**Hand-over after customer visit: six-axis industrial arm**

The customer builds ready-made assembly and test cells and sells them from a catalogue to small shops, laboratories and technical colleges. They want one bench-mounted six-axis arm for all their cells, 1,500 a year.

- **Ratings:** 7 kg payload and 653 mm reach from the waist axis to the wrist centre. The load's centre may lie 50 mm ahead of the tool face and 50 mm off its axis.
- **Motion:** at least 200°/s at the first three joints and 250°/s at the wrist joints. The waist turns at least 150° each way and the wrist tilts at least 100° each way. Repeatability is ±0.05 mm.
- **Access:** the foremost 250 mm, with the wrist straight, must pass through a 125 mm square opening. The gripper's own plugs and tubes don't count.
- **Mass:** 40 kg at most, because two people lift it onto the bench.
- **Mounting:** upright, on four M10 bolts at the corners of a 160 mm square. The tool face follows ISO 9409-1-31.5-4-M5.
- **Gripper services on the forearm:** ten 1 A lines, three double-acting air functions and one straight 6 mm air line, at 0.1 to 0.39 MPa. No lines may hang outside the arm.
- **Surroundings:** indoors and dry, IP40. A separate controller supplies 200 V.
- **Power failure:** no joint may sink under the full load.
- **Misuse:** students will drive joints too far. A full-speed overrun at any of the first three joints may cost cheap parts, but not a gearbox.
- **Cost:** works cost below €7,000 without the controller.

Processes and suppliers are open.

## Design

## What the load asks of each joint

The links are 75 mm from waist to shoulder axis, 270 mm to the elbow, then 90 mm up and 295 mm forward to the wrist centre: 75 + 270 + √(90² + 295²) = 653 mm. The tool face lies 80 mm further on.

Seven kilograms weigh 69 N. With the load's centre at its permitted limit:

- **Shoulder:** 69 N × 0.717 m = 49 N m, plus about 45 N m for the links, gives 94 N m.
- **Elbow:** 69 N × 0.447 m = 31 N m, plus about 13 N m, gives 44 N m.
- **Roll and bend:** 69 N × 0.139 m, plus 0.4 N m for the wrist, gives 10 N m.
- **Flange:** 69 N × 0.05 m = 3.4 N m.

The links' shares are estimates, to be checked by weighing.

## Where motors and gears go

| Choice | Taken | Alternative | Why it loses |
|---|---|---|---|
| Reducers | strain-wave | planetary, 3 arcmin backlash | 0.00087 × 733 mm = 0.64 mm at the tool; 0.05 is asked |
| Main joints | motor coaxial with reducer, lines round it | hollow reducers, motors beside them | three more belt drives, against the cost aim |
| Elbow motor | on the elbow axis | halfway up the arm, with a belt | saves only 1.4 kg × 9.81 × 0.135 m = 1.9 N m at the shoulder |
| Flange motor | in the forearm, through mitre gears | in the wrist | must stand ahead of the bend reducer: 31 + 56 + 25 + 13 = 125 mm from axis to tool face, not 80 |
| Wrist brakes | flat, on the motor plates | built into the motors | the bend motor grows to 123 mm with its shaft; two 2 mm covers make 127 mm, and the opening is 125 |

The mitre drive has a price: tilting the wrist also turns the flange's input, so the controller must correct it.

## Six axes against their drives

| Axis | Motor, total ratio | Needs, N m | Gives, rated / peak | Brake holds, N m |
|---|---|---|---|---|
| Waist | 400 W, 80 | no weight | 76 / 228 | none |
| Shoulder | 400 W, 120 | 94 | 114 / 247 | 152 |
| Elbow | 200 W, 100 | 44 | 48 / 107 | 127 |
| Roll | 100 W, 2 × 50 | 10 | 16 / 44 | 29 |
| Bend | 80 W, 100 | 10 | 17.8 / 37 | 25 |
| Flange | 50 W, 80 × 20/24 | 3.4 | 7.4 / 16 | 16.7 |

Brake figures are brake torque times ratio, with no help from friction. The drives reach 262.5, 240 and 300°/s at the main joints, then 300, 300 and 480°/s. The controller holds the main joints to 210°/s, for the sake of their stops. The fastest motor is the flange's: 80 rpm × 66.7 = 5,330 rpm.

The upper arm hangs beside the turret on the shoulder reducer's own crossed-roller bearing. The waist's peak torque tilts that bearing with an estimated 195 of the 313 N m it bears. The wrist has a second support, a 50 × 65 × 7 ball bearing in the cheek opposite its reducer.

## Housings that two people can lift

Aluminium castings carry the arm. The cost aim rules out milling them: the upper arm alone would need a block of 417 × 161 × 96 mm, about 17 kg, for a part below 4 kg. Pressure die casting can't take the sand cores that the closed rooms need. Gravity dies can, and 1,500 sets a year share their cost.

| Pieces | Material | Process and what it asks |
|---|---|---|
| Base, turret, upper arm, elbow housing, forearm, wrist body | A356 | gravity die casting; 1.4° draft, 2 mm stock on machined faces |
| Caps and covers | ABS V0 | injection moulding; walls of about 2 mm, drafted bosses |
| Motor adapters, hub plate | C45 | turning, drilling; the hub plate's slots are milled |
| Tool flange and its housing, wrist shafts | 42CrMo4 | turning |
| Trunnion, nose sleeve, bend cap, pulleys | 6061-T6 | turning; the pulleys' grooves are milled |
| Roll motor bracket | 6061-T6 | milling |
| Roll flange, stop rings | 7075-T6 | milling; the rings are turned first |
| Harness troughs; stop buffers | PA6; TPU | injection moulding; sloped walls |
| Bottom, rear and motor plates, hatches | DC01 | laser cutting; flat parts only |
| Shims, end washers | 11SMnPb30 | turning |
| Harness liner; stop pin | acetal; S235 | turning |
| Battery board | FR4 | etching, placing |

The foot's bolts lie 113 mm from the axis, outside the base's 98.5 mm radius, so a spanner reaches them from above.

## Stops that spend themselves

At the waist, a lug on the turret meets a sleeved mild steel pin at 172°. The pin bends at about 3.8 kN if its steel flows at 3.8 kN × 51 mm × 6 / (14 mm)³ = 420 MPa; S235 promises only 235 MPa at yield, so the order must fix its strength. Over 9° at 117 mm radius, which is 18.4 mm, it takes 3.8 kN × 18.4 mm = 70 J.

Shoulder and elbow have rings with padded horns under the reducers' screws. The shoulder's two horns stand opposite each other. Their 8 kN each form a couple of 8 × (52.5 + 44) = 770 N m. One horn would put 15 kN through the reducer's bearing. After a crash, pin or pads are renewed and the axis zero is set again.

At the drives' full speeds the stretched arm would bring an estimated 68, 42 and 19 J to waist, shoulder and elbow, and the motors' rotors 13, 18 and 5 J more. A motor that still drives pushes as well, at the waist with up to 228 N m against the pin's 3.8 kN × 0.117 m = 445 N m. Together that is more than any of the three stops takes. The controller therefore holds these joints to 210°/s, and cuts a motor's torque within 15 ms of the touch, once it leaves what the motion asks for. In that time the joint turns 3.15°, or 0.055 rad:

| Joint | Arm and rotor | Motor's push | Together | Stop takes |
|---|---|---|---|---|
| Waist | 81 J × (210 / 262.5)² = 52 J | 228 N m × 0.055 = 13 J | 65 J | 70 J |
| Shoulder | 60 J × (210 / 240)² = 46 J | 247 N m × 0.055 = 14 J | 60 J | 63 J |
| Elbow | 24 J × (210 / 300)² = 12 J | 107 N m × 0.055 = 6 J | 18 J | 19 J |

At shoulder and elbow the weight can pull through the whole stroke as well: 94 N m × 0.166 = 16 J over 9.5°, and 44 N m × 0.14 = 6 J over 8°. That makes 76 and 24 J, more than these two stops take. After the cut the controller therefore turns both motors' peak torque against the motion until the joint stands. Over the 6.35° and 4.85° that are left, this takes up 247 N m × 0.111 = 27 J and 107 N m × 0.085 = 9 J, so 49 and 15 J remain for the stops.

These energies fit a load centred in the tool face. At its permitted limit it adds ½ × 7 kg × (3.67/s)² × (0.793² − 0.733²) m² = 4 J at the waist, and likewise 4 and 2 J at shoulder and elbow: 69, 53 and 17 J.

The shoulder's pads are 15° long for this. They take an estimated 53 J over 9.5°, and the arm's own spring 10 J; pads of 9° would take 32 J, which makes only 42 J. The shoulder's range is −95° to 130°, so a crash ends at 141°. A wider range would carry the arm further toward the turret.

## Lines that roll and twist

Power, signal and two 6 mm air lines form one loom. At waist, shoulder and elbow they roll as a U in a moulded trough round the reducer, where the cores bend at about 31 mm radius and the air tubes inside them at about 24 mm. At the roll joint they pass a 16 mm liner inside a hollow reducer and twist over 280 mm. Three double-solenoid valves sit in the forearm, so one supply tube serves all six valve ports.

## Bought parts

Motors, reducers, brakes, belts, mitre gears, bearings, seals, valves, connectors and screws come from catalogues. That serves the cost aim and spare parts alike.

## Building and servicing it

1. Lay the loom in the base, lower reducer, hub plate and turret onto it, and put the waist motor in from below.
2. Fit the shoulder drive as one unit, then the upper arm, drawing the loom through.
3. Build elbow housing and forearm on the bench, the forearm with its whole wrist. Each goes on as one unit.
4. Plug in leads and tubes, set the zeros with a 4 mm gauge at each joint, and close the covers.

Shoulder and elbow motors come out through the openings behind their caps. Their brakes come out with them and the arm can then drop, so it must be propped or slung first, and the service manual says so. The waist motor needs the arm unbolted. The roll belt circles the loom, so changing it means taking the forearm off its four screws. I accept both because they avoid larger joints.

## Check against the brief

- **Payload, 7 kg:** met for holding at full stretch, except that the elbow's 44 of 48 N m rests on estimated links. If these weigh in above 48 − 31 = 17 N m, it needs a higher ratio. Fast cycles near full stretch are to be tested for motor heat.
- **Reach:** met, 653 mm.
- **Speeds:** to be tested. The first three joints are held to 210°/s, which their drives exceed, and the wrist's drives are rated at 300°/s or more, if the motors reach 5,330 rpm.
- **Waist and wrist travel:** met, ±170° and ±120°. At full tilt the flange housing clears the fork's floor by about 3.5 mm, but the cheeks' edges by only about 0.7 mm. Castings can vary as much, so the edges must be cut back or the tilt held to 115°, which leaves about 2 mm.
- **Repeatability:** to be tested.
- **125 mm opening:** met, 110 mm wide and 112 mm high over the capped socket.
- **Mass:** not shown, as 35 of 40 kg is nominal; the pieces' masses have to be added up, and the first arm is to be weighed with loom and grease.
- **Foot, tool face, gripper services, 200 V supply:** met, with 12 mm holes on a 160 mm square, four M5 on a 31.5 mm circle, ten 1 A poles, six valve ports and a 6 mm line, all fed inside the arm, and 200 V motors. Still to be specified are valves that switch at 0.1 MPa and the controller's 24 V and 5 V.
- **IP40:** to be tested. The gaps between links are 0.6 mm at waist, shoulder and elbow, as 1 mm, just the size of the test wire, would leave nothing for tolerances. Two castings, the reducer and an adapter or hub plate set each gap. Their lengths may be 0.3 mm out together, which a feeler gauge checks at assembly. The widest gap is then 0.9 mm and stops the wire, and the narrowest is 0.3 mm, against an estimated 0.1 mm by which the links tilt under load. The gaps are 1 mm at the wrist and 1.5 mm at the roll joint, where the parts behind them must stop the wire.
- **Power failure:** met for holding. The least margin is the shoulder's, 152 / 94 = 1.6. The drop before the brakes close has yet to be worked out. The upright waist carries no weight.
- **Overrun:** to be tested at all three joints. The sums leave only 1, 10 and 2 J at waist, shoulder and elbow, and rest on estimated energies, on the pin's steel, on the controller's cut within 15 ms and, at shoulder and elbow, on the motors' braking after it. Without that braking these two stops would be 17 and 7 J short. The waist must gain margin before release: 200°/s, which the brief allows, saves 5 J. The shoulder's pads are up to 14 mm long and only 7 mm wide, so the test must also show that they don't bow sideways.
- **Cost:** not costed; quotes have to be added up against the €7,000. Castings, coaxial main drives, flat plates and catalogue parts serve it.

One more weak spot: an emergency stop can load the flange reducer with 16.7 / 0.7 = 24 N m and the elbow's with 127 / 0.75 = 169 N m, above their repeated peaks of 16 and 107. In a normal stop the controller therefore halts the motors before the brakes close. For emergency stops this stays open: both loads must be checked against the reducers' momentary limits, and weaker brakes taken if they exceed these.

design.py (build123d, millimetres) builds the pieces and their assembly, and ends with product, the parts list, where each made piece names the folder of its shop programs. Its other words: bodies: what moves as one, the first standing still; joins: how the copies of a body hold; joints: a tree, each at 0 in the pose drawn; flexible: thin and springy; couples: gears, screws, belts and cables; cables: drawn only; order: each copy with the way it comes from, and how far; show: about six seconds of the product at work; stands: false if it is held, hung or bolted down; mounted: what a wall, door or bench holds; yearly: how many are made in a year; spec: the ratings, loads, sizes and flows of such a product; drives: what moves each axis; tools: tool points with their payload. Part 1 of 5:

FILE: design.py
"""Compact six-axis industrial arm: 653 mm reach, 7 kg payload, 35 kg.

Each link is drawn in its own frame: X forward, Y to the robot's left, Z up or along the upper arm.
"""

import math
from functools import cache
from typing import NamedTuple

from build123d import *


# ======== Planes and patterns that the sizes are given on

def level(z, way=1):
    return Plane((0, 0, z), (1, 0, 0), (0, 0, way))


def across(y, x=0, z=0):
    """Square to Y and facing left. Points on it are (Z, X), so angles run from upright toward forward."""
    return Plane((x, y, z), (0, 0, 1), (0, 1, 0))


def ahead(x, y=0, z=0):
    """Square to X and facing forward. Points on it are (Y, Z)."""
    return Plane((x, y, z), (0, 1, 0), (1, 0, 0))


def flank(y, way=-1, x=0, z=0):
    """Square to Y and facing right (way -1), when points on it are (X, Z), or left."""
    return Plane((x, y, z), (1, 0, 0), (0, way, 0))


def leaning(y, lean):
    """As across(y), but closing in toward the elbow by that angle."""
    c, s = polar(1, lean)
    return Plane((0, y, 0), (0, -s, c), (0, c, s))


def radial(angle, z):
    """Through the Z axis at that height, facing outward at that angle."""
    return Plane((0, 0, z), (0, 0, 1), (*polar(1, angle), 0))


def polar(r, angle):
    return r * math.cos(math.radians(angle)), r * math.sin(math.radians(angle))


def on(plane, z=0, at=(0, 0), turn=0, way=1):
    """A plane at that height and spot on another, turned about its normal; way -1 turns it over."""
    c, s = polar(1, turn)
    return Plane(plane.from_local_coords((*at, z)), plane.x_dir * c + plane.y_dir * s, plane.z_dir * way)


def ring(pcd, count, start=0):
    return [polar(pcd / 2, start + 360 * k / count) for k in range(count)]


def corners(x, y):
    return [(x, y), (-x, y), (-x, -y), (x, -y)]


def oblong(x0, x1, y0, y1, r=0):
    return [(x0, y0, r), (x1, y0, r), (x1, y1, r), (x0, y1, r)]


CENTRE = [(0, 0)]
PITCH = {3: 0.5, 4: 0.7, 5: 0.8, 6: 1, 8: 1.25, 10: 1.5, 12: 1, 18: 1}  # M12 and M18 are fine threads
CLEAR = {3: 3.4, 4: 4.5, 5: 5.5, 6: 6.6, 8: 9, 10: 11}
HEAD = {3: 5.5, 4: 7, 5: 8.5, 6: 10, 8: 13, 10: 16}  # ISO 4762
BUTTON_HEAD = {3: 5.7, 4: 7.6, 6: 10.5}  # ISO 7380
DRILL_TIP = 0.18  # height of a 140 degree point, in diameters
LEAD_IN = 0.5  # chamfer on bores, spigots and shaft ends
FIT = 0.04  # play of a pilot, taken off the spigot
PRESS = 0.02  # how much smaller a pressed seat is than its pin or bearing


class Holes(NamedTuple):
    """Like holes that start at height z on a plane. They open along its normal (way 1) or against it (way -1)."""
    plane: Plane
    z: float
    way: int
    at: list
    d: float
    depth: float
    kind: str = "drill"  # or "flat" (flat bottom), "tap", "ream", "bore" (flat bottom and lead-in)

    def mouths(self, lift=0):
        """A plane on each hole, facing out of it."""
        return [Plane(self.plane.from_local_coords((*p, self.z + self.way * lift)), self.plane.x_dir, self.plane.z_dir * self.way) for p in self.at]

    @property
    def core(self):
        """Diameter and depth of the drilled hole."""
        if self.kind == "tap":
            return round(self.d - PITCH[self.d], 1), self.depth + 3 * PITCH[self.d]
        return (round(self.d - (0.2 if self.d < 13 else 0.5), 1), self.depth + 1) if self.kind == "ream" else (self.d, self.depth)


class Turning(NamedTuple):
    """A round piece from z0 up, as (diameter, height it reaches) steps outside and inside."""
    z0: float
    outside: list
    inside: list = []
    chamfer: float = LEAD_IN


# ======== Axes
SHOULDER_X, SHOULDER_Z = 75, 335
UPPER_ARM, ELBOW_RISE, FOREARM, FLANGE_X = 270, 90, 295, 80
POSE = dict(waist=-60, shoulder=-30, elbow=128, roll=0, bend=15, flange=0)
RANGES = dict(waist=(-170, 170), shoulder=(-95, 130), elbow=(-119, 166), roll=(-190, 190), bend=(-120, 120), flange=(-360, 360))

BASE = Rot(0, 0, -90)
TURRET = BASE * Rot(0, 0, POSE["waist"])
UPPER = TURRET * Pos(SHOULDER_X, 0, SHOULDER_Z) * Rot(0, POSE["shoulder"], 0)
ELBOW = UPPER * Pos(0, 0, UPPER_ARM) * Rot(0, POSE["elbow"] - 90, 0)
FORE = ELBOW * Pos(0, 0, ELBOW_RISE) * Rot(POSE["roll"], 0, 0)
WRIST = FORE * Pos(FOREARM, 0, 0) * Rot(0, POSE["bend"], 0)
TOOL = WRIST * Rot(POSE["flange"], 0, 0)

# ======== Outer form
DRAFT = 0.024  # slope of cast and moulded walls, 1.4 degrees
STOCK = 2  # on cast faces that are machined
WALL, COVER_WALL = 6, 2
GAP = 1  # between moving pieces inside the arm
LINK_GAP = 0.6  # between two links' edges at waist, shoulder and elbow: with 0.3 of tolerance it still stops a 1 mm wire
SEAM = 0.6  # between a cover's end and its casting
EDGE_BREAK = 0.4  # the outer edges of the machined faces of base, turret and elbow housing are broken by this much; it isn't drawn
SHUT_OFF = 0.06  # slope of the faces on which a mould's halves meet, 3.4 degrees

# Base
FOOT, FOOT_H, FOOT_CORNER, FOOT_BOLTS = 200, 19, 19, 160
BASE_R, BASE_H, SKIRT_R, FLARE_Z = 98.5, 208, 105, 182
BOX_X, BOX_Y, BOX_Z0, BOX_Z1, BOX_CORNER = -131, 64, 12, 131, 8

# Turret. Rows: height; reach to the rear, front, right and left; fullness of the section (2 is an ellipse); relief at the left front, where the upper arm dips past
SKIRT_Z = BASE_H + LINK_GAP
PEDESTAL = [(190, 106.2, 106.2, 106.2, 106.2, 2, 0), (214, 104.5, 104.5, 104.5, 104.5, 2, 0.5), (226, 103.6, 103.6, 103.6, 103.6, 2, 6.5), (235, 102.8, 103.5, 102.8, 100, 2, 8), (244, 102, 105, 102, 86, 2.1, 5),
            (252, 101, 109, 101, 71, 2.4, 2), (261, 100, 117, 98, 62, 2.9, 0), (272, 97, 128, 93, 57, 3.4, 0), (285, 86, 137, 88, 55, 3.7, 0), (298, 62, 142, 83, 53, 3.7, 0),
            (316, 30, 144, 78, 50, 3.6, 0), (332, 13, 144, 74, 48, 3.6, 0), (348, 5, 141, 70, 46, 3.6, 0), (364, -2, 135, 66, 44, 3.6, 0)]
PEDESTAL_ROOM = [(190, 98.5, 98.5, 98.5, 98.5, 2, 0), (213, 97.8, 97.8, 97.8, 97.8, 2, 0.5), (225, 97.5, 97.5, 97.5, 97.5, 2, 6.5), (232, 97, 97, 97, 94, 2, 8), (240, 96.3, 98, 96, 81, 2.1, 5),
                 (249, 95.3, 101, 95, 66, 2.3, 2), (259, 94, 107, 92, 56, 2.7, 0), (270, 91, 117, 87, 51, 3.2, 0), (281, 82, 126, 83, 49, 3.5, 0), (293, 59, 132, 78, 47, 3.6, 0),
                 (311, 27, 135, 72, 44, 3.5, 0), (328, 8, 135, 67, 41, 3.5, 0), (346, -3, 132, 62, 38, 3.5, 0)]
DRUM_R, DRUM_END_R, DRUM_Y0, DRUM_Y1 = 80, 72, -93, 60
DRUM_CAP_H, CAP_EDGE = 20, 15
LUG_X, LUG_W, LUG_H, LUG_ROOT = 122, 14, 36, 5  # the waist's stop lug; its root begins to widen that far behind its tip
PAD, PAD_R, PAD_L, PAD_W, PAD_SCREWS = radial(99, 231), 103, 52, 18, [(0, 16), (0, -16)]  # the oblong pad on the skirt, for the user's brackets and earth lead; its threads pass 9 mm over the waist's stop

# Upper arm. An outline is its two end radii, the radius of its convex front and that of its hollow back
ARM_OUTLINE, RIB_FOOT, RIB_FACE = (80.7, 65.8, 2200, 350), (66, 55, 800, 380), (45, 42, 640, 420)
ARM_PARTING, ARM_INNER_Y, ARM_EDGE_Y, RIB_Y, RIB_H = 92, 79, 127, 143, 16
RIB_BEVEL = (0.35, 0.6)  # where the bevel begins, as shares of the way in and up from the foot to the face
ARM_LEAN, ARM_INNER_LEAN = 5.5, 3  # both faces close in toward the elbow
SHOULDER_SEAM, ELBOW_SEAM = ((-15, -3), 100), ((290, -4), 84)  # centre and radius of the covers' inner ends
SHOULDER_COVER_SCREWS = [(60, 45, 10), (76, -24.5, 10), (-59.5, -14, 4)]  # along the arm, forward, height of the seat
ELBOW_COVER_SCREWS = [(229, 40, 10), (215, -25.5, 10), (312, -9, 10)]

# Elbow housing. Rows: place along the forearm, half width, bottom and top from the roll axis
ARM_HALF_W, ARM_HALF_H, ARM_CORNER, ARM_CROWN = 55, 47, 9, 2.5
ROLL_SEAM, REAR_SEAM = 119, -50
ELBOW_ROWS = [(REAR_SEAM - 8, 55, -38.5, 41.3), (-10, 55, -43, 46), (35, 55, -46, 47), (80, 55, -47, 47), (ROLL_SEAM + 8, 55, -47, 47)]
REAR_CAP_ROWS = [(0, 55, -39.3, 42.2), (12, 54, -37.5, 40), (24, 51, -33, 35.5), (34, 45, -26, 28.5), (42, 35, -18, 20), (47, 20, -9, 11)]
BARREL_R, BARREL_Y0, BARREL_Y1, BARREL_CAP_H = 65.5, -69, 55.5, 28
NECK_X, NECK_Y = 88, 48

# Forearm and wrist
FORE_X0 = ROLL_SEAM + 1.5
FORE_Y, FORK_Y, WRIST_Y, WRIST_R = 41, 31.5, 30.5, 38
FORK_APEX, FORK_SLOPE = 42, 0.6  # the fork's floor is a wedge that lets the nose swing 120 degrees each way
NOSE_R, NOSE_X = 30, 54.5
SIDE_COVER_SCREWS = [(126, 39), (245, 40.5), (FOREARM + 40.5, 0), (245, -40.5), (126, -39)]
SIDE_COVER_SEAT = 7.5
USER_SOCKET_X, DIRECT_AIR_AT = 204, (184, 14)


# ======== Drives
class Motor(NamedTuple):
    """An AC servomotor to the usual 60 and 38 mm frames."""
    watts: int
    side: float
    pcd: float
    pilot: float
    screw: int
    flange: float
    stator: float
    brake: float
    encoder: float
    shaft: float
    reach: float
    grams: int


class Gear(NamedTuple):
    """A strain-wave reducer with its crossed-roller bearing. Heights count from its input face."""
    size: int
    ratio: int
    spline_d: float
    spline_h: float
    ring_d: float
    ring_z: float
    cup_z: float
    length: float
    spigot: float
    boss: float
    pcd: float
    screw: int
    output: list
    output_screw: int
    grams: int


MOTORS = {
    "Waist": Motor(400, 60, 70, 50, 4, 6.5, 66, 0, 20, 14, 30, 1200),
    "Shoulder": Motor(400, 60, 70, 50, 4, 6.5, 66, 40, 20, 14, 30, 1800),
    "Elbow": Motor(200, 60, 70, 50, 4, 6.5, 50, 40, 20, 14, 30, 1400),
    "Roll": Motor(100, 38, 45, 30, 3, 5, 52, 34, 18, 8, 25, 700),
    # The two wrist motors have their brakes in front, on their plates
    "Bend": Motor(80, 38, 45, 30, 3, 5, 46, 0, 18, 8, 25, 400),
    "Flange": Motor(50, 38, 45, 30, 3, 5, 38, 0, 18, 8, 25, 320),
}
BUILT_IN_BRAKES = {60: ", 24 V brake 1.27 N m", 38: ", 24 V brake 0.29 N m"}  # by the motor's frame
# Shoulder, bend and flange have the flat type. Catalogue limits in N m, mean and peak: shoulder 151 and 247, bend 27 and 37, flange 7.7 and 16.
# Stretched level with 7 kg, the shoulder holds 89 N m and the bend 6; the waist's peak tilts the shoulder's bearing with 195 of the 313 N m that it bears
GEARS = {
    "Waist": Gear(32, 80, 138, 12, 113, 54, 40, 57, 90, 78, 125, 6, ring(55, 8, 22.5), 10, 3200),
    "Shoulder": Gear(32, 120, 112, 12, 112, 40, 26, 43, 86, 66, 100, 6, ring(46, 8, 22.5), 8, 2400),
    "Elbow": Gear(20, 100, 93, 10, 72, 35, 26, 38, 56, 45, 82, 5, ring(32, 8, 22.5), 6, 980),
    "Roll": Gear(17, 50, 64, 25, 80, 35, 26, 45, 0, 60, 74, 3, [polar(26, a) for a in (40, 60, 120, 140, -140, -120, -60, -40)], 3, 1000),
    "Bend": Gear(17, 100, 62, 13, 62, 24.5, 16, 26.5, 0, 38, 56, 3, [polar(12.5, a) for a in (67.5, 112.5, 157.5, -157.5, -112.5, -67.5)], 4, 460),
    "Flange": Gear(14, 80, 55, 13, 55, 23, 15, 25, 0, 31, 49, 3, ring(13, 6), 3, 350),
}
WRIST_GEARS = ("Bend", "Flange")
BEND_PILOT = (45, 3)  # the recess in the bend reducer's input face
CUP_MOUTH = {joint: {"Roll": 6, "Bend": BEND_PILOT[1] + 0.3}.get(joint, 1) for joint in GEARS}  # where the flexspline's open end lies
SPIGOT_H, FLAT_DEPTH, ORING_CORD = 3, 0.5, 1.5
ORING_BORES = {"Waist": 100, "Shoulder": 87, "Elbow": 64, "Bend": 47, "Flange": 39}
HOLLOW_OD, HOLLOW_ID, HOLLOW_FLAT = 25, 19, 1  # the roll reducer's input shaft
SHAFT_SEAL = (25, 35, 5)  # lip seal between a main reducer's grease and its motor
# The washer on a motor's shaft holds an O-ring round the end of the keyway, and its screw's head is bedded in sealant: no grease passes under the lip seal
KEYWAY_ORING, WASHER_T, ORING_ROOM = 19.5, 5, 0.8 * ORING_CORD
END_WASHER = Turning(0, [(SHAFT_SEAL[0], WASHER_T)], [(KEYWAY_ORING + 2 * ORING_CORD + 0.1, ORING_ROOM), (CLEAR[5], WASHER_T)], 0.2)
# Caps shut the grease in at the outputs' bores. With the shoulder's or elbow's out, a key reaches the screw in the motor's shaft, and the motor comes off alone
SEALING_CAPS = {"Waist": (26, 6.5), "Shoulder": (20, 4), "Elbow": (20, 4)}
SQUEEZE = 0.6  # how much larger a rubber piece is than its bore
# One dowel in each output clocks the next link: diameter, length, depth in the output, and place.
# Three are pressed into the link, whose back takes the anvil, and slip into their outputs
LINK_DOWELS = ("Shoulder", "Elbow", "Roll")
DOWELS = {"Waist": (4, 10, 6, (33, 0)), "Shoulder": (4, 10, 4, (25.5, 0)), "Elbow": (4, 10, 4, (19.5, 0)), "Roll": (4, 10, 5, (0, 26)), "Bend": (3, 8, 4.5, (12, 0)), "Flange": (3, 8, 4.5, (0, -12.5))}


class Plug(NamedTuple):
    """The section of a plug's body, with its latch, and that of its nose. No nose enters a socket of another kind."""
    body: list
    nose: list


cut_corner = lambda x, y: [(-x, -y), (x, -y), (x, y - math.copysign(1.5, y)), (x - 1.5, y), (-x, y)]
SOCKET_L, SOCKET_DEPTH, PLUG_L = 12, 6, 10
PLUGS = {
    "Large motor plug": Plug(oblong(-3.5, 3.5, -6, 6, 0.8), [(-2.3, -5), (2.3, -5), (2.3, -0.8), (0, -0.8), (0, 0.8), (2.3, 0.8), (2.3, 5), (-2.3, 5)]),  # flat, with a keyway
    "Small motor plug": Plug(oblong(-3.1, 3.1, -3.8, 3.8, 0.8), cut_corner(2, 2.8)),
    "Encoder plug": Plug(oblong(-3.1, 3.1, -3.1, 3.1, 3.1), [(-2.5, -2.5, 2.5), (2, -2.5, 1), (2, 2.5, 1), (-2.5, 2.5, 2.5)]),  # round, with a D nose
    "Signal plug": Plug(oblong(-2.3, 2.3, -5, 5, 0.8), cut_corner(1.3, 4.1)),
    "Valve plug": Plug(oblong(-2.3, 2.3, -5, 5, 0.8), cut_corner(1.3, -4.1)),
    "Brake plug": Plug(oblong(-4.2, 4.2, -2.5, 2.5, 0.8), cut_corner(3.3, 1.6)),
}


def dowel_hole(joint, plane, z, way=-1, depth=5):
    d, length, inside, at = DOWELS[joint]
    return Holes(plane, z, way, [at], *((d - PRESS, length - inside) if joint in LINK_DOWELS else (d + PRESS, depth)), "ream")


# The three main drives: deck, adapter and reducer on one axis. The planes lie on the motors' faces
ADAPTER_H, SEAT_DEPTH, HUB_PILOT, SEAL_Z = 14, 2, 2, 5.5
SEATS = {"Waist": level(130), "Shoulder": across(38, SHOULDER_X, SHOULDER_Z), "Elbow": across(24)}
HUBS = {joint: across(SEATS[joint].origin.Y, 0, z) for joint, z in (("Shoulder", 0), ("Elbow", UPPER_ARM))}  # the same planes, in the upper arm
DECK_Z, DECK_H = {"Waist": 10, "Shoulder": SEAT_DEPTH, "Elbow": SEAT_DEPTH}, {"Waist": 12, "Shoulder": 16, "Elbow": 12}
DECKS = {joint: seat.offset(DECK_Z[joint]) for joint, seat in SEATS.items()}  # the decks' faces round the reducers
HUB_H = {"Waist": 12, "Shoulder": 14, "Elbow": 12}
OUTPUT_Z = {joint: ADAPTER_H + GEARS[joint].length for joint in SEATS}
BOLT_RING = {joint: ring(gear.pcd, 8, 22.5) for joint, gear in GEARS.items()}
MOTOR_RING = {joint: ring(motor.pcd, 4, 45) for joint, motor in MOTORS.items()}
motor_bores = lambda joint: [(MOTORS[joint].pilot, SPIGOT_H + 0.3), (30, SEAL_Z)]
motor_taps = lambda joint: Holes(Plane.XY, 0, -1, MOTOR_RING[joint], 4, 6.6, "tap")
# At shoulder and elbow the adapter lies between deck and reducer. Two sunk screws keep it on the reducer while the drive is handled
KEEPERS, KEEPER_SEAT = {joint: ring(GEARS[joint].pcd, 2, 90) for joint in HUBS}, 4.5
# One long dowel stands in the deck, and runs through adapter and reducer into the stop ring, which so goes on one way only: diameter, length, and angle on the screws' circle
DRIVE_DOWELS, DRIVE_DOWEL_DEPTH, DOWEL_PLAY = {"Shoulder": (6, 70, 45), "Elbow": (5, 40, 180)}, 7, 0.2
drive_dowel_at = lambda joint, turn=0: polar(GEARS[joint].pcd / 2, DRIVE_DOWELS[joint][2] - turn)
ADAPTERS = {joint: Turning(0, [(GEARS[joint].spline_d - FIT, ADAPTER_H)], [*motor_bores(joint), (SHAFT_SEAL[1], ADAPTER_H - SPIGOT_H - 0.2), (GEARS[joint].spigot, ADAPTER_H)]) for joint in HUBS}
ADAPTER_HOLES = {joint: dict(bolts=Holes(Plane.XY, 0, -1, BOLT_RING[joint], CLEAR[GEARS[joint].screw], ADAPTER_H + 1), motor=motor_taps(joint),
                             dowel=Holes(Plane.XY, 0, -1, [drive_dowel_at(joint)], DRIVE_DOWELS[joint][0] + DOWEL_PLAY, ADAPTER_H + 1),
                             keeper_seats=Holes(Plane.XY, 0, -1, KEEPERS[joint], 8, KEEPER_SEAT, "flat"),
                             keepers=Holes(Plane.XY, KEEPER_SEAT, -1, KEEPERS[joint], CLEAR[4], ADAPTER_H + 1 - KEEPER_SEAT)) for joint in HUBS}
# The waist's reducer stands on the deck itself. Its adapter enters the same bore from below, and comes out that way with motor and wave generator
UNDER_DECK, WAIST_FLANGE_D, WAIST_FLANGE_T, WAIST_ORING_Z = -3, 140, 6, 9
# The spigot centres the reducer, and a diamond pin to DIN 6321 C only clocks it: its g6 head bears on two lands, and leaves 0.08 either way toward the axis
WAIST_DOWEL_ANGLE, DIAMOND_SHANK, DIAMOND_HEAD, DIAMOND_LAND, DIAMOND_W = 45, (4, 6), (5.99, 7), 1, 4.6
WAIST_ADAPTER_SCREWS, WAIST_DOWEL, PIN_D, PIN_DEPTH = ring(GEARS["Waist"].pcd, 4), polar(GEARS["Waist"].pcd / 2, WAIST_DOWEL_ANGLE), 6, 8
ADAPTERS["Waist"] = Turning(UNDER_DECK - WAIST_FLANGE_T, [(WAIST_FLANGE_D, UNDER_DECK), (GEARS["Waist"].spigot - FIT, WAIST_ORING_Z), (GEARS["Waist"].spigot - 2 * ORING_ROOM, SEAL_Z + SHAFT_SEAL[2])],
                            [(80, 0), *motor_bores("Waist"), (SHAFT_SEAL[1], SEAL_Z + SHAFT_SEAL[2])])
ADAPTER_HOLES["Waist"] = dict(bolts=Holes(Plane.XY, ADAPTERS["Waist"].z0, -1, WAIST_ADAPTER_SCREWS, CLEAR[6], WAIST_FLANGE_T + 1), motor=motor_taps("Waist"),
                              heads=Holes(Plane.XY, ADAPTERS["Waist"].z0, -1, BOLT_RING["Waist"], HEAD[6] + 1, WAIST_FLANGE_T + 1))

# Hard stops, just past the controller's ranges. Stretched out with 7 kg at 210 degrees/s, the arm, its rotor, its weight and the motor's last push bring 65 J to the waist's, 49 J to the shoulder's and 15 J to the elbow's. At the last two the motor's braking after that push is taken off.
# Each yields over a long stroke, which keeps the crossed-roller bearings within their static ratings. After a crash, pin and pads are renewed and the arm is mastered again.
# Waist: the turret's lug meets the sleeve of a tall, soft pin at 172 degrees. The pin bends at 3.5 to 4.1 kN, and takes the blow in 9 degrees.
# Those 480 N m tilt the shoulder's bearing with 410 of the 940 N m that it bears at rest, and the elbow's with 205 of 240
STOP_PIN_R, STOP_PIN_D, STOP_PIN_SEAT, STOP_SLEEVE, SLEEVE_BORE = 117, 14, 28, (18, 14), 12
STOP_BOSS_X, STOP_BOSS_W, STOP_BOSS_Z = -130, 40, 164
STOP_PIN = Turning(STOP_BOSS_Z - STOP_PIN_SEAT, [(STOP_PIN_D + 2 * PRESS, BASE_H), (SLEEVE_BORE, BASE_H + STOP_SLEEVE[1])])
# Shoulder and elbow: a dowelled ring under the reducer's eight screws has horns with saddles of 60 Shore D urethane, which cast lugs in the upper arm meet.
# The shoulder's two horns stand opposite each other, in lanes of their own, and are met together: their 8 kN each are a pure couple of 770 N m, which the bearing
# doesn't feel and the screws' friction holds (900 N m). The pads take 53 J in 9.5 degrees, and the arm's own spring 10 J.
# The elbow's long pads take the blow in 8 degrees at 6 kN, which loads the bearing with 6.9 of its 9 kN.
# The horns see 250 and 310 MPa, and the next screw is prised with 6 of its 15 kN and 4 of its 10.5 kN of preload
STOP_AT, MID_RANGE = {"Shoulder": 0, "Elbow": 270}, {"Shoulder": sum(RANGES["shoulder"]) / 2, "Elbow": 90 - sum(RANGES["elbow"]) / 2}
OVERTRAVEL, STEP_HALF, LUG_RIB, LUG_BUTTRESS = 1.3, 16, 16, 8  # degrees; the first leaves a millimetre between pad and lug at the range's end
STOP_FOOT, HORN_H, STRAP_T = 10, 17.5, 3


class Horn(NamedTuple):
    """It stands at that angle on its joint's ring, in a lane of that radius and width. Its half width and its pads' length are in degrees."""
    joint: str
    at: float
    r: float
    width: float
    half: float
    pad: float

    @property
    def lane(self):
        return self.r - self.width / 2, self.r + self.width / 2

    @property
    def lug(self):
        """Half width and angle of its lug, which stands opposite at mid-range and fills what the range leaves of a turn."""
        low, high = RANGES[self.joint.lower()]
        return 180 - (high - low) / 2 - OVERTRAVEL - self.half - self.pad, STOP_AT[self.joint] + self.at + 180 - MID_RANGE[self.joint]


HORNS = {"Shoulder buffer": Horn("Shoulder", 0, 52.5, 7, 10, 15), "Shoulder inner buffer": Horn("Shoulder", 180, 44, 7, 10, 15), "Elbow buffer": Horn("Elbow", 0, 41, 9.5, 7.5, 20)}
RING_HORNS = {joint: [horn for horn in HORNS.values() if horn.joint == joint] for joint in STOP_AT}
STOP_Z = {"Shoulder": ADAPTER_H + GEARS["Shoulder"].ring_z, "Elbow": ADAPTER_H + GEARS["Elbow"].spline_h}  # the reducer's face under the ring
STEP_H = {joint: STOP_FOOT + GEARS[joint].screw + 0.5 for joint in STOP_AT}  # the horn's step, over the screws' heads
STOP_RADII = {joint: (horns[-1].lane[0], horns[0].lane[1]) for joint, horns in RING_HORNS.items()}
STOP_BLANKS = {joint: Turning(0, [(2 * r1, STEP_H[joint] + HORN_H)], [(2 * r0, STEP_H[joint] + HORN_H)], 0.3) for joint, (r0, r1) in STOP_RADII.items()}
STOP_HOLES = {joint: dict(bolts=Holes(Plane.XY, STOP_FOOT, 1, BOLT_RING[joint], CLEAR[GEARS[joint].screw], STOP_FOOT + 1),
                          dowel=Holes(Plane.XY, STOP_FOOT, 1, [drive_dowel_at(joint, STOP_AT[joint])], DRIVE_DOWELS[joint][0] + PRESS, STOP_FOOT + 1, "ream"),
                          buffer=Holes(Plane.XY, STEP_H[joint] + HORN_H, 1, [polar(horn.r, horn.at) for horn in horns], 3, 6, "tap")) for joint, horns in RING_HORNS.items()}
LUG_Z = {joint: STOP_Z[joint] + STEP_H[joint] + GAP for joint in STOP_AT}

# Harness. The power and signal lines are loose, greased single cores for robots, 0.9 to 1.7 mm thick, in sleeves. Power has 18 cores at the waist
# (0.75 mm2 for the shoulder and earth, 0.3 for the elbow, 0.2 for the rest), 15 up the arm and 9 through the roll; one pair of them feeds all five brakes. Signal has 19 of 0.14 mm2,
# two of 0.2 mm2 each for the encoders' 5 V and 0 V, and for their bus a 2.4 mm twisted pair in a screen, which is earthed at the board and runs on in each encoder's lead
AIR_D, POWER_D, SIGNAL_D = 6, {"Waist": 9, "Shoulder": 7.5, "Elbow": 7.5, "Roll": 5}, {"Waist": 7, "Shoulder": 7, "Elbow": 7, "Roll": 6.4}
LINES = {"power": (-1, 0), "direct air": (-1, 1), "valve air": (1, 1), "signal": (1, 0)}  # the way round a reducer, and whether it lies inside the other's loop
# Each pair rolls as one U in a moulded trough, which keeps it off the reducer, the stop and the turning wall. The cores bend at 31 mm, 18 times the thickest one and 13 times the pair
TRACK_R, CHANNEL = {"Waist": 77.5, "Shoulder": 64, "Elbow": 53.4}, {"Waist": 10.5, "Shoulder": 8.8, "Elbow": 8.8}
LOOP_H, GUIDE_FLOOR, GUIDE_WALL, GUIDE_SLOPE = 73, 2.4, 1.4, 0.01
GUIDE_H = {"Waist": (LOOP_H - GAP, LOOP_H - GAP), "Shoulder": (LOOP_H - GAP, 52), "Elbow": (LOOP_H - GAP, 52)}  # inner and outer wall
GUIDE_SCREWS, SUNK_HEAD, SUNK_BY = (60, 180, 300), 6.72, 0.2  # degrees from the slot; ISO 10642 M3
LOOP_HOME = {"Waist": 180, "Shoulder": MID_RANGE["Shoulder"], "Elbow": 270 + MID_RANGE["Elbow"] - 90}  # the deck's slot, over which the moving end stands at mid-range
LOOP_SENSE = {"Waist": 1, "Shoulder": 1, "Elbow": -1}
LOOP_REACH = {"Waist": 122, "Shoulder": 100, "Elbow": 118}  # degrees from there to the rolling bend; it moves half as far as the joint
# The plugs, 7 mm thick at most, pass through the slots of 8.6 mm. Behind a deck the lines are tied to the trough's tongue; elsewhere to a post
TONGUE_T, TONGUE_L, TIE_DEPTH, TIE_W, TIE_H, POST = 2.4, 25, 23.5, 8.1, 4.8, (4, 15, 7, 6)
least_bend, track_bend = lambda d: 3 * d + 0.5, lambda d: 3.35 * d  # the second lies on a track, and so curves two ways
feed_reach = lambda joint, anchor: anchor / 2 + AIR_D + POWER_D[joint] / 2 + track_bend(POWER_D[joint])  # along the track, until the lines lie flat
SLOT_HALF = {joint: math.degrees((feed_reach(joint, TONGUE_T) - 3) / r) for joint, r in TRACK_R.items()}
row = lambda joint, anchor: [way * (anchor / 2 + AIR_D + d[joint]) for way, d in ((-1, POWER_D), (1, SIGNAL_D))]
TIES = {"Waist tie": row("Waist", TONGUE_T), "Turret tie": row("Waist", POST[2]), "Deck tie": row("Shoulder", TONGUE_T), "Loop tie": (-27.5, 3.5), "Forearm tie": (-16.5, 3.5)}  # their ends


def guide_holes(joint):
    return Holes(DECKS[joint], 0, 1, [polar(TRACK_R[joint], LOOP_HOME[joint] + a) for a in GUIDE_SCREWS], 3, 7, "tap")


def deck_holes(joint):
    """The seat of the shoulder's or elbow's drive with its screws and dowel, and the trough's screws."""
    return dict(seat=Holes(DECKS[joint], 0, 1, CENTRE, GEARS[joint].spline_d, SEAT_DEPTH, "bore"), guide=guide_holes(joint),
                drive=Holes(SEATS[joint], 0, 1, BOLT_RING[joint], GEARS[joint].screw, DECK_H[joint] + 2, "tap"),
                drive_dowel=Holes(SEATS[joint], 0, 1, [drive_dowel_at(joint)], DRIVE_DOWELS[joint][0] - PRESS, DRIVE_DOWEL_DEPTH, "ream"))


# ======== Base and what it carries
FOOT_SEAT_Z, FOOT_RELIEF_W, FOOT_RELIEF_H = 16, 96, 1.5
# Each corner of the foot is cut down to a flat that takes a 20 mm washer: the cut's diameter, height and centres
FOOT_FLAT_D, FOOT_FLAT_H, FOOT_FLATS = 80, 10, [(100, 100), (-90, 107), (-90, -107), (100, -100)]
BASE_ROOM_R, BASE_MOUTH_R, DECK_HOLE_R, DECK_BOSS_R = BASE_R - 8, 79, GEARS["Waist"].spigot / 2 - STOCK, GEARS["Waist"].spline_d / 2 - 1
WAIST_GEAR, DECK_LEAD_IN = SEATS["Waist"].offset(ADAPTER_H), 1  # the reducer's input face, and the chamfer that the adapter's O-ring passes
BOTTOM_RECESS, BOTTOM_T, REAR_T = 6, 3, 3
REAR = Plane((BOX_X, 0, (BOX_Z0 + BOX_Z1) / 2), (0, -1, 0), (-1, 0, 0))  # the box's mouth, seen from behind
REAR_W, REAR_H, REAR_SCREWS = 122, 113, corners(55, 50)
BASE_HOLES = dict(
    guide=guide_holes("Waist"),
    bolts=Holes(level(FOOT_SEAT_Z), 0, 1, corners(FOOT_BOLTS / 2, FOOT_BOLTS / 2), 12, FOOT_SEAT_Z + 1),  # for M10
    bolt_seats=Holes(level(FOOT_SEAT_Z), FOOT_FLAT_H, 1, FOOT_FLATS, FOOT_FLAT_D, FOOT_FLAT_H, "flat"),
    dowels=Holes(Plane.XY, 0, -1, [(-66, 92), (-66, -92)], 6, 10, "ream"),
    recess=Holes(Plane.XY, 0, -1, CENTRE, 180, BOTTOM_RECESS, "bore"),
    bottom=Holes(Plane.XY, BOTTOM_RECESS, -1, ring(170, 4, 45), 4, 8.1, "tap"),
    seat=Holes(WAIST_GEAR, STOCK, 1, CENTRE, 2 * DECK_BOSS_R + 2, STOCK, "flat"),
    pilot=Holes(WAIST_GEAR, 0, 1, CENTRE, GEARS["Waist"].spigot, ADAPTER_H - UNDER_DECK + STOCK + 0.5, "bore"),
    under=Holes(SEATS["Waist"], UNDER_DECK - STOCK, -1, CENTRE, WAIST_FLANGE_D + 2, STOCK, "flat"),
    drive=Holes(WAIST_GEAR, 0, 1, BOLT_RING["Waist"], CLEAR[6], ADAPTER_H - UNDER_DECK + STOCK + 0.5),
    adapter=Holes(WAIST_GEAR, 0, 1, WAIST_ADAPTER_SCREWS, 6, ADAPTER_H - UNDER_DECK + STOCK, "tap"),
    dowel=Holes(WAIST_GEAR, 0, 1, [WAIST_DOWEL], DIAMOND_SHANK[0] - PRESS, DIAMOND_SHANK[1] + 0.5, "ream"),
    stop_seat=Holes(Plane.XY, STOP_BOSS_Z + STOCK, 1, [(-STOP_PIN_R, 0)], 20, STOCK, "flat"),
    stop=Holes(Plane.XY, STOP_BOSS_Z, 1, [(-STOP_PIN_R, 0)], STOP_PIN_D, STOP_PIN_SEAT, "ream"),
    rear=Holes(REAR, 0, 1, REAR_SCREWS, 4, 8.1, "tap"),
)
# On the rear plate: place, body and flange of the motor and signal sockets, and their screws' pitch
SOCKETS = {"Motor socket": ((20, -24), 42, 51, 40), "Signal socket": ((-28, -15), 18, 27, 20)}
AIR_INLETS, AIR_NUT = [(-16, -41), (-38, -41)], (12, 14, 4)
EARTH_AT, EARTH_NUT, EARTH_LUG_L, EARTH_LUG_T, EARTH_LUG_Z = (-52, -25), (5, 8, 4.7), 15, 0.8, 2
BOARD_AT, BOARD_W, BOARD_H, BOARD_T, BOARD_LIFT = (0, 16.5), 100, 30, 1.6, 8
BOARD_HOLES = corners(46, 11)
BOARD_PLUGS = {"encoders in": (39, 1), "waist encoder": (31, -8), "trunk": (16.5, 1), "user lines in": (-16, 1), "battery": (-38, -4)}
BATTERY_AT, BATTERY_BOX, BATTERY_EARS = (0, 42), (58, 16, 17), [(-35, 0), (35, 0)]  # its holder comes out through the plate
moved = lambda at, points: [(at[0] + x, at[1] + y) for x, y in points]
rear_taps = lambda at, d: Holes(Plane.XY, REAR_T, 1, at, d, REAR_T + 2 * PITCH[d], "tap")
REAR_PLATE_HOLES = dict(
    **{name: rear_taps(moved(at, corners(pitch / 2, pitch / 2)), 3) for name, (at, _, _, pitch) in SOCKETS.items()},
    board=rear_taps(moved(BOARD_AT, BOARD_HOLES), 3), battery=rear_taps(moved(BATTERY_AT, BATTERY_EARS), 3),
)

# ======== Turret and its hub plate
HUB_Z = SEATS["Waist"].origin.Z + OUTPUT_Z["Waist"]
HUB_PLATE_D, HUB_PLATE_T, HUB_PLATE_FIT = 184, 8, 0.15
HUB_UNDER = HUB_Z + HUB_H["Waist"]
HUB_TOP = HUB_UNDER + HUB_PLATE_T
HUB_D, HUB_SLOT_W, TURRET_SEAT = 96, 14, 3.5
HUB_PLATE = Turning(HUB_Z - HUB_PILOT, [(HUB_D, HUB_UNDER), (HUB_PLATE_D - HUB_PLATE_FIT, HUB_TOP)], [(GEARS["Waist"].boss, HUB_Z), (30, HUB_UNDER), (76, HUB_TOP)])
TURRET_SCREWS, TURRET_DOWEL = [polar(85, s * a) for a in (30, 90, 140) for s in (1, -1)], [(85, 0)]
HUB_SLOTS = [[polar(TRACK_R["Waist"], LOOP_HOME["Waist"] + s * math.degrees(t / TRACK_R["Waist"])) for t in ((POST[2] + HUB_SLOT_W) / 2, feed_reach("Waist", POST[2]) - 6)] for s in (1, -1)]
HUB_PLATE_HOLES = dict(
    output=Holes(Plane.XY, HUB_UNDER, 1, GEARS["Waist"].output, CLEAR[10], HUB_H["Waist"] + 1),
    turret=Holes(Plane.XY, HUB_TOP, 1, TURRET_SCREWS, CLEAR[6], HUB_PLATE_T + 1),
    turret_seats=Holes(Plane.XY, HUB_UNDER, -1, TURRET_SCREWS, 11, TURRET_SEAT, "flat"),  # the heads lie under the face that the harness rolls on
    dowel=dowel_hole("Waist", Plane.XY, HUB_UNDER, 1, HUB_H["Waist"] + 1),
    turret_dowel=Holes(Plane.XY, HUB_TOP, 1, TURRET_DOWEL, PIN_D - PRESS, HUB_PLATE_T + 1, "ream"),
    post=Holes(Plane.XY, HUB_TOP, 1, [polar(TRACK_R["Waist"], LOOP_HOME["Waist"])], 4, HUB_PLATE_T + 1.5, "tap"),
)
DRUM_AXIS, DRUM_CAP_SCREWS, DRUM_CAP_SEAT = across(0, SHOULDER_X, SHOULDER_Z), ring(126, 4, 45), 10
SKIRT_SCREW, SKIRT_SEAT_R = radial(90, 215), 103  # a bare blanking screw, as it passes the waist's stop; that leaves 5 mm over its seat
TURRET_HOLES = dict(
    **deck_holes("Shoulder"),
    pilot=Holes(Plane.XY, SKIRT_Z, -1, CENTRE, HUB_PLATE_D, HUB_TOP - SKIRT_Z, "bore"),
    hub=Holes(Plane.XY, HUB_TOP, -1, TURRET_SCREWS, 6, 13, "tap"),
    dowel=Holes(Plane.XY, HUB_TOP, -1, TURRET_DOWEL, PIN_D + PRESS, 9, "ream"),
    loop_room=Holes(DRUM_AXIS, DRUM_Y1, 1, CENTRE, 2 * (DRUM_R - WALL), DRUM_Y1 - DECKS["Shoulder"].origin.Y, "bore"),
    motor=Holes(SEATS["Shoulder"], 0, 1, CENTRE, 85, DECK_H["Shoulder"] - 1, "bore"),
    cap=Holes(DRUM_AXIS, DRUM_Y0, -1, DRUM_CAP_SCREWS, 3, 7, "tap"),
    skirt_seat=Holes(SKIRT_SCREW, SKIRT_SEAT_R + 5, 1, CENTRE, 9, 5, "flat"),
    skirt=Holes(SKIRT_SCREW, SKIRT_SEAT_R, 1, CENTRE, 4, 7.1, "tap"),
    pad=Holes(PAD, PAD_R, 1, PAD_SCREWS, 4, 12, "tap"),
)

# ======== Inside the upper arm
RIB = leaning(RIB_Y, ARM_LEAN)
# At each end: the barrel's rim and radius, and the radius of the well under the cover
ARM_ENDS = {"Shoulder": (DRUM_Y1 + LINK_GAP, DRUM_R - 0.5, 32), "Elbow": (BARREL_Y1 + LINK_GAP, BARREL_R - 1, 23)}
BED_W = 4  # the ring rib that the loops' upper runs roll on
# Under the shoulder cover, a cast pad backs the wall where the hub and its stop ribs meet it, and carries the sprue: its radius at foot and top, height, centre and fillet
ARM_PAD_R, ARM_PAD_H, ARM_PAD_AT, ARM_PAD_FILLET = (56, 53), 6, (15, 1), 2


class Hatch(NamedTuple):
    """A cast opening under a flat cover. The plane lies on the wall and faces out."""
    plane: Plane
    length: float
    width: float
    wall: float

    def outline(self, grow=0):
        return oblong(-self.length / 2 - grow, self.length / 2 + grow, -self.width / 2 - grow, self.width / 2 + grow, 6)

    @property
    def screws(self):
        return Holes(self.plane, 0, 1, corners(self.length / 2 + HATCH_LAP / 2, self.width / 2 + HATCH_LAP / 2), 3, self.wall + 3, "tap")


# Through a hatch in the inner face the harness is drawn up the arm, and its two clips and the earth screw are driven
HATCH_LAP, HATCH_T, INNER_FACE = 9, 1.5, leaning(ARM_INNER_Y, ARM_INNER_LEAN)
ARM_HATCH = Hatch(Plane(INNER_FACE.from_local_coords((140, 7)), INNER_FACE.x_dir, -INNER_FACE.z_dir), 76, 50, WALL)
CLIP_D, CLIP_REACH, CLIP_SEAT, CLIPS_ALONG, ARM_EARTH_AT = 18, 16, -20, (120, 168), (144, 26)


def arm_end_holes(joint):
    hub, gear, z = HUBS[joint], GEARS[joint], OUTPUT_Z[joint]
    first = min(LUG_Z[joint], z - HUB_PILOT - STOCK)
    return {f"{joint} {name}": holes for name, holes in dict(
        face=Holes(hub, first, -1, CENTRE, 2 * STOP_RADII[joint][0] + 1, z - HUB_PILOT - first, "flat"),
        pilot=Holes(hub, z - HUB_PILOT, -1, CENTRE, gear.boss, HUB_PILOT, "bore"),
        centre=Holes(hub, z, -1, CENTRE, SEALING_CAPS[joint][0] + 1, HUB_H[joint] + STOCK + 1),
        well=Holes(hub, z + HUB_H[joint] + STOCK + 4, 1, CENTRE, 2 * ARM_ENDS[joint][2] - 1, STOCK + 4, "flat"),
        output=Holes(hub, z, -1, gear.output, CLEAR[gear.output_screw], HUB_H[joint] + STOCK + 1),
        dowel=dowel_hole(joint, hub, z),
    ).items()}


ARM_HOLES = dict(**arm_end_holes("Shoulder"), **arm_end_holes("Elbow"),
                 sprue=Holes(across(0), 140 + ARM_PAD_H, 1, [(52, 8)], 26, 4, "flat"),  # where the casting's sprue is cut off the pad, under the cover
                 clips=Holes(RIB, CLIP_SEAT, -1, [*((along, CLIP_REACH) for along in CLIPS_ALONG), ARM_EARTH_AT], 4, 8.3, "tap"), hatch=ARM_HATCH.screws,
                 covers=Holes(RIB, 0, 1, [p[:2] for p in SHOULDER_COVER_SCREWS + ELBOW_COVER_SCREWS], 3, 7, "tap"))

# ======== Belts: 3 mm pitch, 6 mm wide
BELT_PITCH, BELT_W, BELT_T, PITCH_LINE = 3, 6, 1.2, 0.38
SMALL_TEETH, FLANGE_TEETH, LARGE_TEETH = 20, 24, 40
PULLEY_W, PULLEY_FLANGE, GROOVE_W, GROOVE_DEPTH = 6.5, 1, 1.9, 1.2
BELT_TEETH = {"Roll": 51, "Bend": 75, "Flange": 105}
PULLEY_TEETH = {"Roll": (LARGE_TEETH, SMALL_TEETH), "Bend": (SMALL_TEETH, SMALL_TEETH), "Flange": (SMALL_TEETH, FLANGE_TEETH)}  # driven, and on the motor
tip_r = lambda teeth: teeth * BELT_PITCH / (2 * math.pi) - PITCH_LINE
PULLEYS = {teeth: Turning(-PULLEY_FLANGE, [(round(2 * tip_r(teeth) + 3.4), 0), (2 * tip_r(teeth), PULLEY_W)], [(bore, PULLEY_W)])
           for teeth, bore in ((SMALL_TEETH, 8), (FLANGE_TEETH, 8), (LARGE_TEETH, HOLLOW_OD))}
PULLEY_SET_SCREW = {teeth: Holes(radial(0, PULLEY_W / 2), tip_r(teeth), 1, CENTRE, 3, tip_r(teeth) - pulley.inside[0][0] / 2 + 1, "tap") for teeth, pulley in PULLEYS.items()}


def belt_centres(belt, a, b):
    free = (belt - (a + b) / 2) * BELT_PITCH
    return (free + math.sqrt(free ** 2 - 2 * ((a - b) * BELT_PITCH / math.pi) ** 2)) / 4


CENTRES = {joint: belt_centres(teeth, *PULLEY_TEETH[joint]) for joint, teeth in BELT_TEETH.items()}

# ======== Inside the elbow housing
ROLL_OUT_X, ELBOW_WALL, PLATE_T = 123, 4.5, 3
ROLL = ahead(ROLL_OUT_X - GEARS["Roll"].length, 0, ELBOW_RISE)  # the roll reducer's input face
ROLL_DECK, ROLL_BELT_Z = 10, -10
# The motor's aluminium bracket stands round the large pulley on the reducer's face, and leads its heat through that into the casting.
# At 1.2 K/W, the 21 W of winding and brake at the rated torque bring the motor to about 75 C
BRACKET = [(33.5, 5, 4), (5, 32.5, 5), (-6, 32.5, 5), (-32, 21, 10), (-49, 20, 3), (-49, -20, 3), (-32, -21, 10), (-6, -32.5, 5), (5, -32.5, 5), (33.5, -5, 4)]
BRACKET_H, BRACKET_FLOOR, BRACKET_ROOM_R, BRACKET_WALL_END, BRACKET_SLOTS = 28, 8, 22, -20, [polar(27, a) for a in (0, 90, -90)]
ROLL_MOTOR_AT = (-CENTRES["Roll"], 0)
BRACKET_HOLES = dict(
    pilot=Holes(Plane.XY, 0, -1, [ROLL_MOTOR_AT], MOTORS["Roll"].pilot, BRACKET_FLOOR + 0.5, "bore"),
    liner=Holes(Plane.XY, 0, -1, CENTRE, HOLLOW_ID + 2, BRACKET_FLOOR + 0.5, "flat"),
    motor=Holes(Plane.XY, 0, -1, moved(ROLL_MOTOR_AT, MOTOR_RING["Roll"]), 3, BRACKET_FLOOR + 1.2, "tap"),
)
ELBOW_REAR, REAR_FACE_LOW = ahead(REAR_SEAM, 0, ELBOW_RISE), -43

REAR_CAP_SCREWS, REAR_CAP_SEAT = [(39, 31), (-39, 31), (-39, -28.5), (39, -28.5)], 14
LOOP_POST_AT = (-29, -28.5)  # the harness is tied here, and loops through the rear cap into the roll axis
BELT_HATCH = Hatch(flank(-ARM_HALF_W, -1, 68, ELBOW_RISE), 46, 44, ELBOW_WALL)  # the roll belt is laid on, tensioned and checked through it
BARREL_CAP_SCREWS, BARREL_CAP_SEAT = ring(112, 4, 45), 18
ELBOW_WINDOW = [(31.5, 31.5, 5), (-31.5, 31.5, 5), (-31.5, -31.5, 5), (31.5, -31.5, 5), (31.5, -11, 0), (42, -11, 5), (42, 11, 5), (31.5, 11, 0)]
ELBOW_HOLES = dict(
    **deck_holes("Elbow"),
    loop_room=Holes(across(0), BARREL_Y1, 1, CENTRE, 120, BARREL_Y1 - DECKS["Elbow"].origin.Y, "bore"),
    roll_seat=Holes(ROLL, ROLL_SEAM - ROLL.origin.X, 1, CENTRE, GEARS["Roll"].ring_d, ROLL_SEAM - ROLL.origin.X - GEARS["Roll"].spline_h, "bore"),
    roll_bore=Holes(ROLL, GEARS["Roll"].spline_h, 1, CENTRE, GEARS["Roll"].spline_d + 1, ROLL_DECK + 1, "bore"),
    roll=Holes(ROLL, GEARS["Roll"].spline_h, 1, BOLT_RING["Roll"], 3, ROLL_DECK + 1, "tap"),
    rear_cap=Holes(ELBOW_REAR, 0, -1, REAR_CAP_SCREWS, 3, 7, "tap"),
    post=Holes(ELBOW_REAR, 0, -1, [LOOP_POST_AT], 4, 7.5, "tap"),
    hatch=BELT_HATCH.screws,
    cap=Holes(across(0), BARREL_Y0, -1, BARREL_CAP_SCREWS, 3, 8, "tap"),
)

# ======== Inside the forearm
# The roll flange is screwed to the reducer first. The finished forearm goes onto its two dowels, and four screws outside its sides, under the covers, hold it
FORE_SEAT_X, FORE_REAR_X, FORE_ROOM_Z = 131, 137, 39.5
FORE_FEED_R = 20  # the fillets behind the fork's floor make two corners 9 thick, through which the risers on one cheek feed the other
EAR_X, EAR_Y, ROLL_FLANGE_Z, FORE_SCREWS, FORE_DOWELS = 123.5, 50.5, 34, corners(46, 29), [(36, 0), (-36, 0)]
# The liner turns with the forearm, and keeps the harness off the reducer's fast input shaft and the flange's bore
LINER_COLLAR, LINER_NOSE = (30, 3), 22
LINER = Turning(47, [(HOLLOW_ID - 0.6, ROLL_OUT_X), (LINER_COLLAR[0], ROLL_OUT_X + LINER_COLLAR[1]), (LINER_NOSE - 0.2, FORE_SEAT_X)], [(16, ROLL_OUT_X + LINER_COLLAR[1]), (18, FORE_SEAT_X)], 0.3)
ROLL_FLANGE_OUTLINE, ROLL_SCREW_SEAT = oblong(-EAR_Y, EAR_Y, -ROLL_FLANGE_Z, ROLL_FLANGE_Z, 3), 3.5
ROLL_FLANGE_HOLES = dict(
    pilot=Holes(Plane.XY, FORE_X0, -1, CENTRE, GEARS["Roll"].boss, ROLL_OUT_X - FORE_X0, "bore"),
    liner=Holes(Plane.XY, ROLL_OUT_X, -1, CENTRE, LINER_COLLAR[0] + 0.1, LINER_COLLAR[1], "flat"),
    harness=Holes(Plane.XY, FORE_SEAT_X, 1, CENTRE, LINER_NOSE, FORE_SEAT_X - ROLL_OUT_X - 2, "bore"),
    output_dowel=dowel_hole("Roll", Plane.XY, ROLL_OUT_X),
    seats=Holes(Plane.XY, FORE_SEAT_X, 1, GEARS["Roll"].output, 6, ROLL_SCREW_SEAT, "flat"),
    output=Holes(Plane.XY, FORE_SEAT_X - ROLL_SCREW_SEAT, 1, GEARS["Roll"].output, CLEAR[3], 5.5),
    dowels=Holes(Plane.XY, FORE_SEAT_X, 1, FORE_DOWELS, 4 - PRESS, 6, "ream"),
    forearm=Holes(Plane.XY, FORE_SEAT_X, 1, FORE_SCREWS, 4, FORE_SEAT_X - EAR_X + 1.5, "tap"),
)
MOTOR_X = {joint: FOREARM - CENTRES[joint] for joint in WRIST_GEARS}
MANIFOLD_RIB_X, RIB_W, RIB_TIP, RIB_PITCH = 147, 9, 26.5, 62
MOTOR_SEAT_Y, MANIFOLD_Y, BELT_Y = 27, 30, 44.5
MANIFOLD_X, MANIFOLD_L, MANIFOLD_T, MANIFOLD_TOP, MANIFOLD_EAR, VALVE_SOCKET_AT, VALVES_Z = 165.5, 53, 10, 33.5, 3, (144, -14), (-19, -8.5, 2)
# The seats at the ribs' ends, and whether they stand on the floor (-1) and hang from the roof (1)
RIBS = {MANIFOLD_RIB_X: ((-MANIFOLD_Y, MOTOR_SEAT_Y), [-1]), MOTOR_X["Flange"]: ((-MANIFOLD_Y, MOTOR_SEAT_Y), [1, -1]), MOTOR_X["Bend"]: ((-MOTOR_SEAT_Y, MOTOR_SEAT_Y), [1, -1])}
RIB_SEAT = (8, 32, 12)  # half length, height of the middle and width of the cut over a rib's end
EAR_CUT = 6  # this wide, the ears' fronts are cut for the screws' heads
FORE_POST_AT, FORE_POST_BOSS = (144.5, 10), (11, 23)
MOTOR_PLATE = [(20, 20, 4), (7, 36.5, 3), (-7, 36.5, 3), (-20, 20, 4), (-20, -20, 4), (-7, -36.5, 3), (7, -36.5, 3), (20, -20, 4)]
MOTOR_PLATE_SLOTS, SLOT_TRAVEL = [(0, RIB_PITCH / 2), (0, -RIB_PITCH / 2)], 2
# Bend and flange each have a flat spring-applied brake on the motor's plate, round the shaft and under the pulley, which slides with the motor as the belt is tensioned.
# Two sunk screws centre it. Its disc floats on a square hub, whose set screw bears on the shaft's flat. Heights count from the plate
BRAKE_D, BRAKE_H, BRAKE_BORE, BRAKE_EAR_W, BRAKE_EAR_T, BRAKE_PCD = 37, 12.5, 17, 8.5, 3, 45
BRAKE_DISC_D, BRAKE_DISC_Z, BRAKE_DISC_T, BRAKE_DISC_ROOM, BRAKE_DISC_PLAY = 31, 9, 2, 0.75, 0.05
BRAKE_HUB_D, BRAKE_HUB_SQUARE, BRAKE_HUB_Z, BRAKE_SET_Z = 15, 12, 4.5, 7.5
BRAKE_SOCKET_X, BRAKE_SOCKET_Y, BRAKE_PLUG_AT, BRAKE_LEAD_D = (7, 15), (-27.5, -10), (-23, 10), 2.5
BRAKE_SCREWS, BRAKE_PLUG = ring(BRAKE_PCD, 2, 90), ahead(BRAKE_SOCKET_X[0], *BRAKE_PLUG_AT)
MOTOR_PLATE_HOLES = Holes(Plane.XY, PLATE_T, 1, MOTOR_RING["Bend"] + BRAKE_SCREWS, 3, PLATE_T + 1.2, "tap")
USER_SOCKET_Z, BORE_PITCH = 45.5, 6.2  # the second: how far apart the four lines lie in the liner
# The six valve ports are push-in fittings, screwed into the valve island's top through holes in the roof. Their collets stand 2 mm out of the forearm
AIR_PORT_D, AIR_PORT_H, AIR_PORT_STUD, PORT_BLOCK_X, PORT_BLOCK_Z = 7.4, 14, 4, 168, 24.5  # their block is set forward, to pass the head of a roll screw
AIR_PORTS = [(PORT_BLOCK_X + 9 * (k - 2.5), -MANIFOLD_Y - MANIFOLD_T / 2) for k in range(6)]
MANIFOLD_PORTS = Holes(flank(MANIFOLD_TOP, 1), 0, 1, [(x, -MANIFOLD_T / 2) for x, _ in AIR_PORTS], 5, AIR_PORT_STUD + 1.5, "tap")
# A 6 mm tube goes this deep past a collet, through its seal. The direct port is a bulkhead elbow with a collet at each end; its branch passes through a gap in the roof's rib
TUBE_GRIP, COLLET_H, SUPPLY_AT, SUPPLY_H = 12, 2, (FORE_POST_AT[0], -BORE_PITCH / 2), 5
UNION, UNION_THREAD, UNION_DROP, UNION_BRANCH, RIB_GAP = on(Plane.XY, FORE_ROOM_Z, DIRECT_AIR_AT, 218, -1), 10.5, 13.5, 17, (-8, 14.5, 33)
BEND_CAP_SCREWS, SUPPORT_BEARING = ring(70, 6, 30), (50, 65, 7)
BEND = flank(-FORE_Y, 1, FOREARM)  # the bend reducer's input face
rib_ends = lambda x, signs=(1, -1): [(x, s * RIB_PITCH / 2) for s in signs]
FOREARM_HOLES = dict(
    harness=Holes(ahead(0), FORE_SEAT_X, -1, CENTRE, 28, FORE_REAR_X + 2 - FORE_SEAT_X, "bore"),
    roll=Holes(ahead(0), FORE_SEAT_X, -1, FORE_SCREWS, CLEAR[4], FORE_REAR_X + 2 - FORE_SEAT_X),
    dowels=Holes(ahead(0), FORE_SEAT_X, -1, FORE_DOWELS, 4 + PRESS, FORE_REAR_X + 2 - FORE_SEAT_X, "ream"),
    bearing=Holes(flank(0, -1, FOREARM), -FORE_Y, -1, CENTRE, SUPPORT_BEARING[1] - PRESS, SUPPORT_BEARING[2], "bore"),
    trunnion=Holes(flank(0, -1, FOREARM), SUPPORT_BEARING[2] - FORE_Y, -1, CENTRE, GEARS["Bend"].spline_d + 0.5, 4, "flat"),
    bend=Holes(BEND, 0, -1, CENTRE, GEARS["Bend"].spline_d, FORE_Y - FORK_Y + 0.5, "bore"),
    bend_cap=Holes(BEND, 0, -1, BEND_CAP_SCREWS, 3, 6, "tap"),
    left_cover=Holes(flank(FORE_Y), 0, -1, SIDE_COVER_SCREWS, 3, 5.5, "tap"),
    right_cover=Holes(flank(-FORE_Y), 0, 1, SIDE_COVER_SCREWS, 3, 5.5, "tap"),
    post=Holes(flank(FORE_POST_BOSS[1]), 0, -1, [FORE_POST_AT], 4, 7.5, "tap"),
    flange_motor=Holes(flank(MOTOR_SEAT_Y), 0, -1, rib_ends(MOTOR_X["Flange"]), 4, 8.5, "tap"),
    bend_motor=Holes(flank(-MOTOR_SEAT_Y), 0, 1, rib_ends(MOTOR_X["Bend"]), 4, 8.5, "tap"),
    manifold=Holes(flank(-MANIFOLD_Y), 0, 1, rib_ends(MANIFOLD_RIB_X, [-1]) + rib_ends(MOTOR_X["Flange"], [-1]), 3, 7, "tap"),
    socket_seat=Holes(Plane.XY, USER_SOCKET_Z + 3, 1, [(USER_SOCKET_X, 0)], 34, 3, "flat"),
    socket=Holes(Plane.XY, USER_SOCKET_Z, 1, [(USER_SOCKET_X, 0)], 18, 19, "tap"),
    ports=Holes(Plane.XY, ARM_HALF_H, 1, AIR_PORTS, AIR_PORT_D + 0.4, 10),
    direct_seat=Holes(Plane.XY, USER_SOCKET_Z + 3, 1, [DIRECT_AIR_AT], 17, 3, "flat"),
    direct=Holes(Plane.XY, USER_SOCKET_Z, 1, [DIRECT_AIR_AT], 12.5, 7),
)

# ======== Wrist. Its shafts and sleeves count their heights from the wrist centre
MITRE_TEETH, MITRE_MODULE, MITRE_FACE, MITRE_BACK, MITRE_HUB = 20, 1, 4.5, 20, 16
SHAFT_D, SHAFT_BEARING, TIP_BEARING, MITRE_SET_Z = 8, (8, 16, 5), (5, 11, 5), 16  # 688-2RS and 685-2RS: their seals keep the grease from the belts
SLEEVE_Z0, SLEEVE_Z1, SLEEVE_FLANGE_Z = MITRE_BACK + 1, 42, 39
SHAFT_SEAT, JOURNAL, HUB_SEAT = SHAFT_BEARING[1] - PRESS / 2, SHAFT_D + PRESS / 4, SHAFT_D - FIT / 2  # N7, k5 and f7. Both rings of a 688 are pressed, so it has C3 clearance
sleeve_bore = [(SHAFT_SEAT, SLEEVE_Z0 + SHAFT_BEARING[2]), (14, SLEEVE_Z1 - SHAFT_BEARING[2]), (SHAFT_SEAT, SLEEVE_Z1)]
WRIST_BORE, NOSE_BORE, BEND_OUT_Y, BEND_WALL = 33, 26, FORE_Y - GEARS["Bend"].length, 4.5
BEND_POCKET, MITRE_ROOM = GEARS["Bend"].spline_d + 1, (23, 7.5)  # the second: its diameter, and how near the centre it ends
TRUNNION = Turning(SLEEVE_Z0, [(WRIST_BORE - FIT, WRIST_Y), (SUPPORT_BEARING[0] + PRESS / 2, FORE_Y), (53, SLEEVE_Z1)], sleeve_bore, 0.3)
TRUNNION_SCREWS = ring(41.5, 6, 30)
TRUNNION_HOLES = dict(seats=Holes(Plane.XY, SLEEVE_Z1, 1, TRUNNION_SCREWS, 6, 5, "flat"), screws=Holes(Plane.XY, SLEEVE_Z1 - 5, 1, TRUNNION_SCREWS, CLEAR[3], SLEEVE_Z1 - 4.5 - WRIST_Y))
NOSE_SLEEVE = Turning(SLEEVE_Z0, [(NOSE_BORE - FIT, SLEEVE_FLANGE_Z), (GEARS["Flange"].spline_d - FIT, SLEEVE_Z1)], sleeve_bore, 0.3)
NOSE_SLEEVE_HOLES = dict(screws=Holes(Plane.XY, SLEEVE_Z1, 1, BOLT_RING["Flange"], CLEAR[3], 4))
MITRE_SHAFT = Turning(9, [(JOURNAL, SLEEVE_Z1), (10.4, BELT_Y), (HUB_SEAT, 52)], [], 0.3)
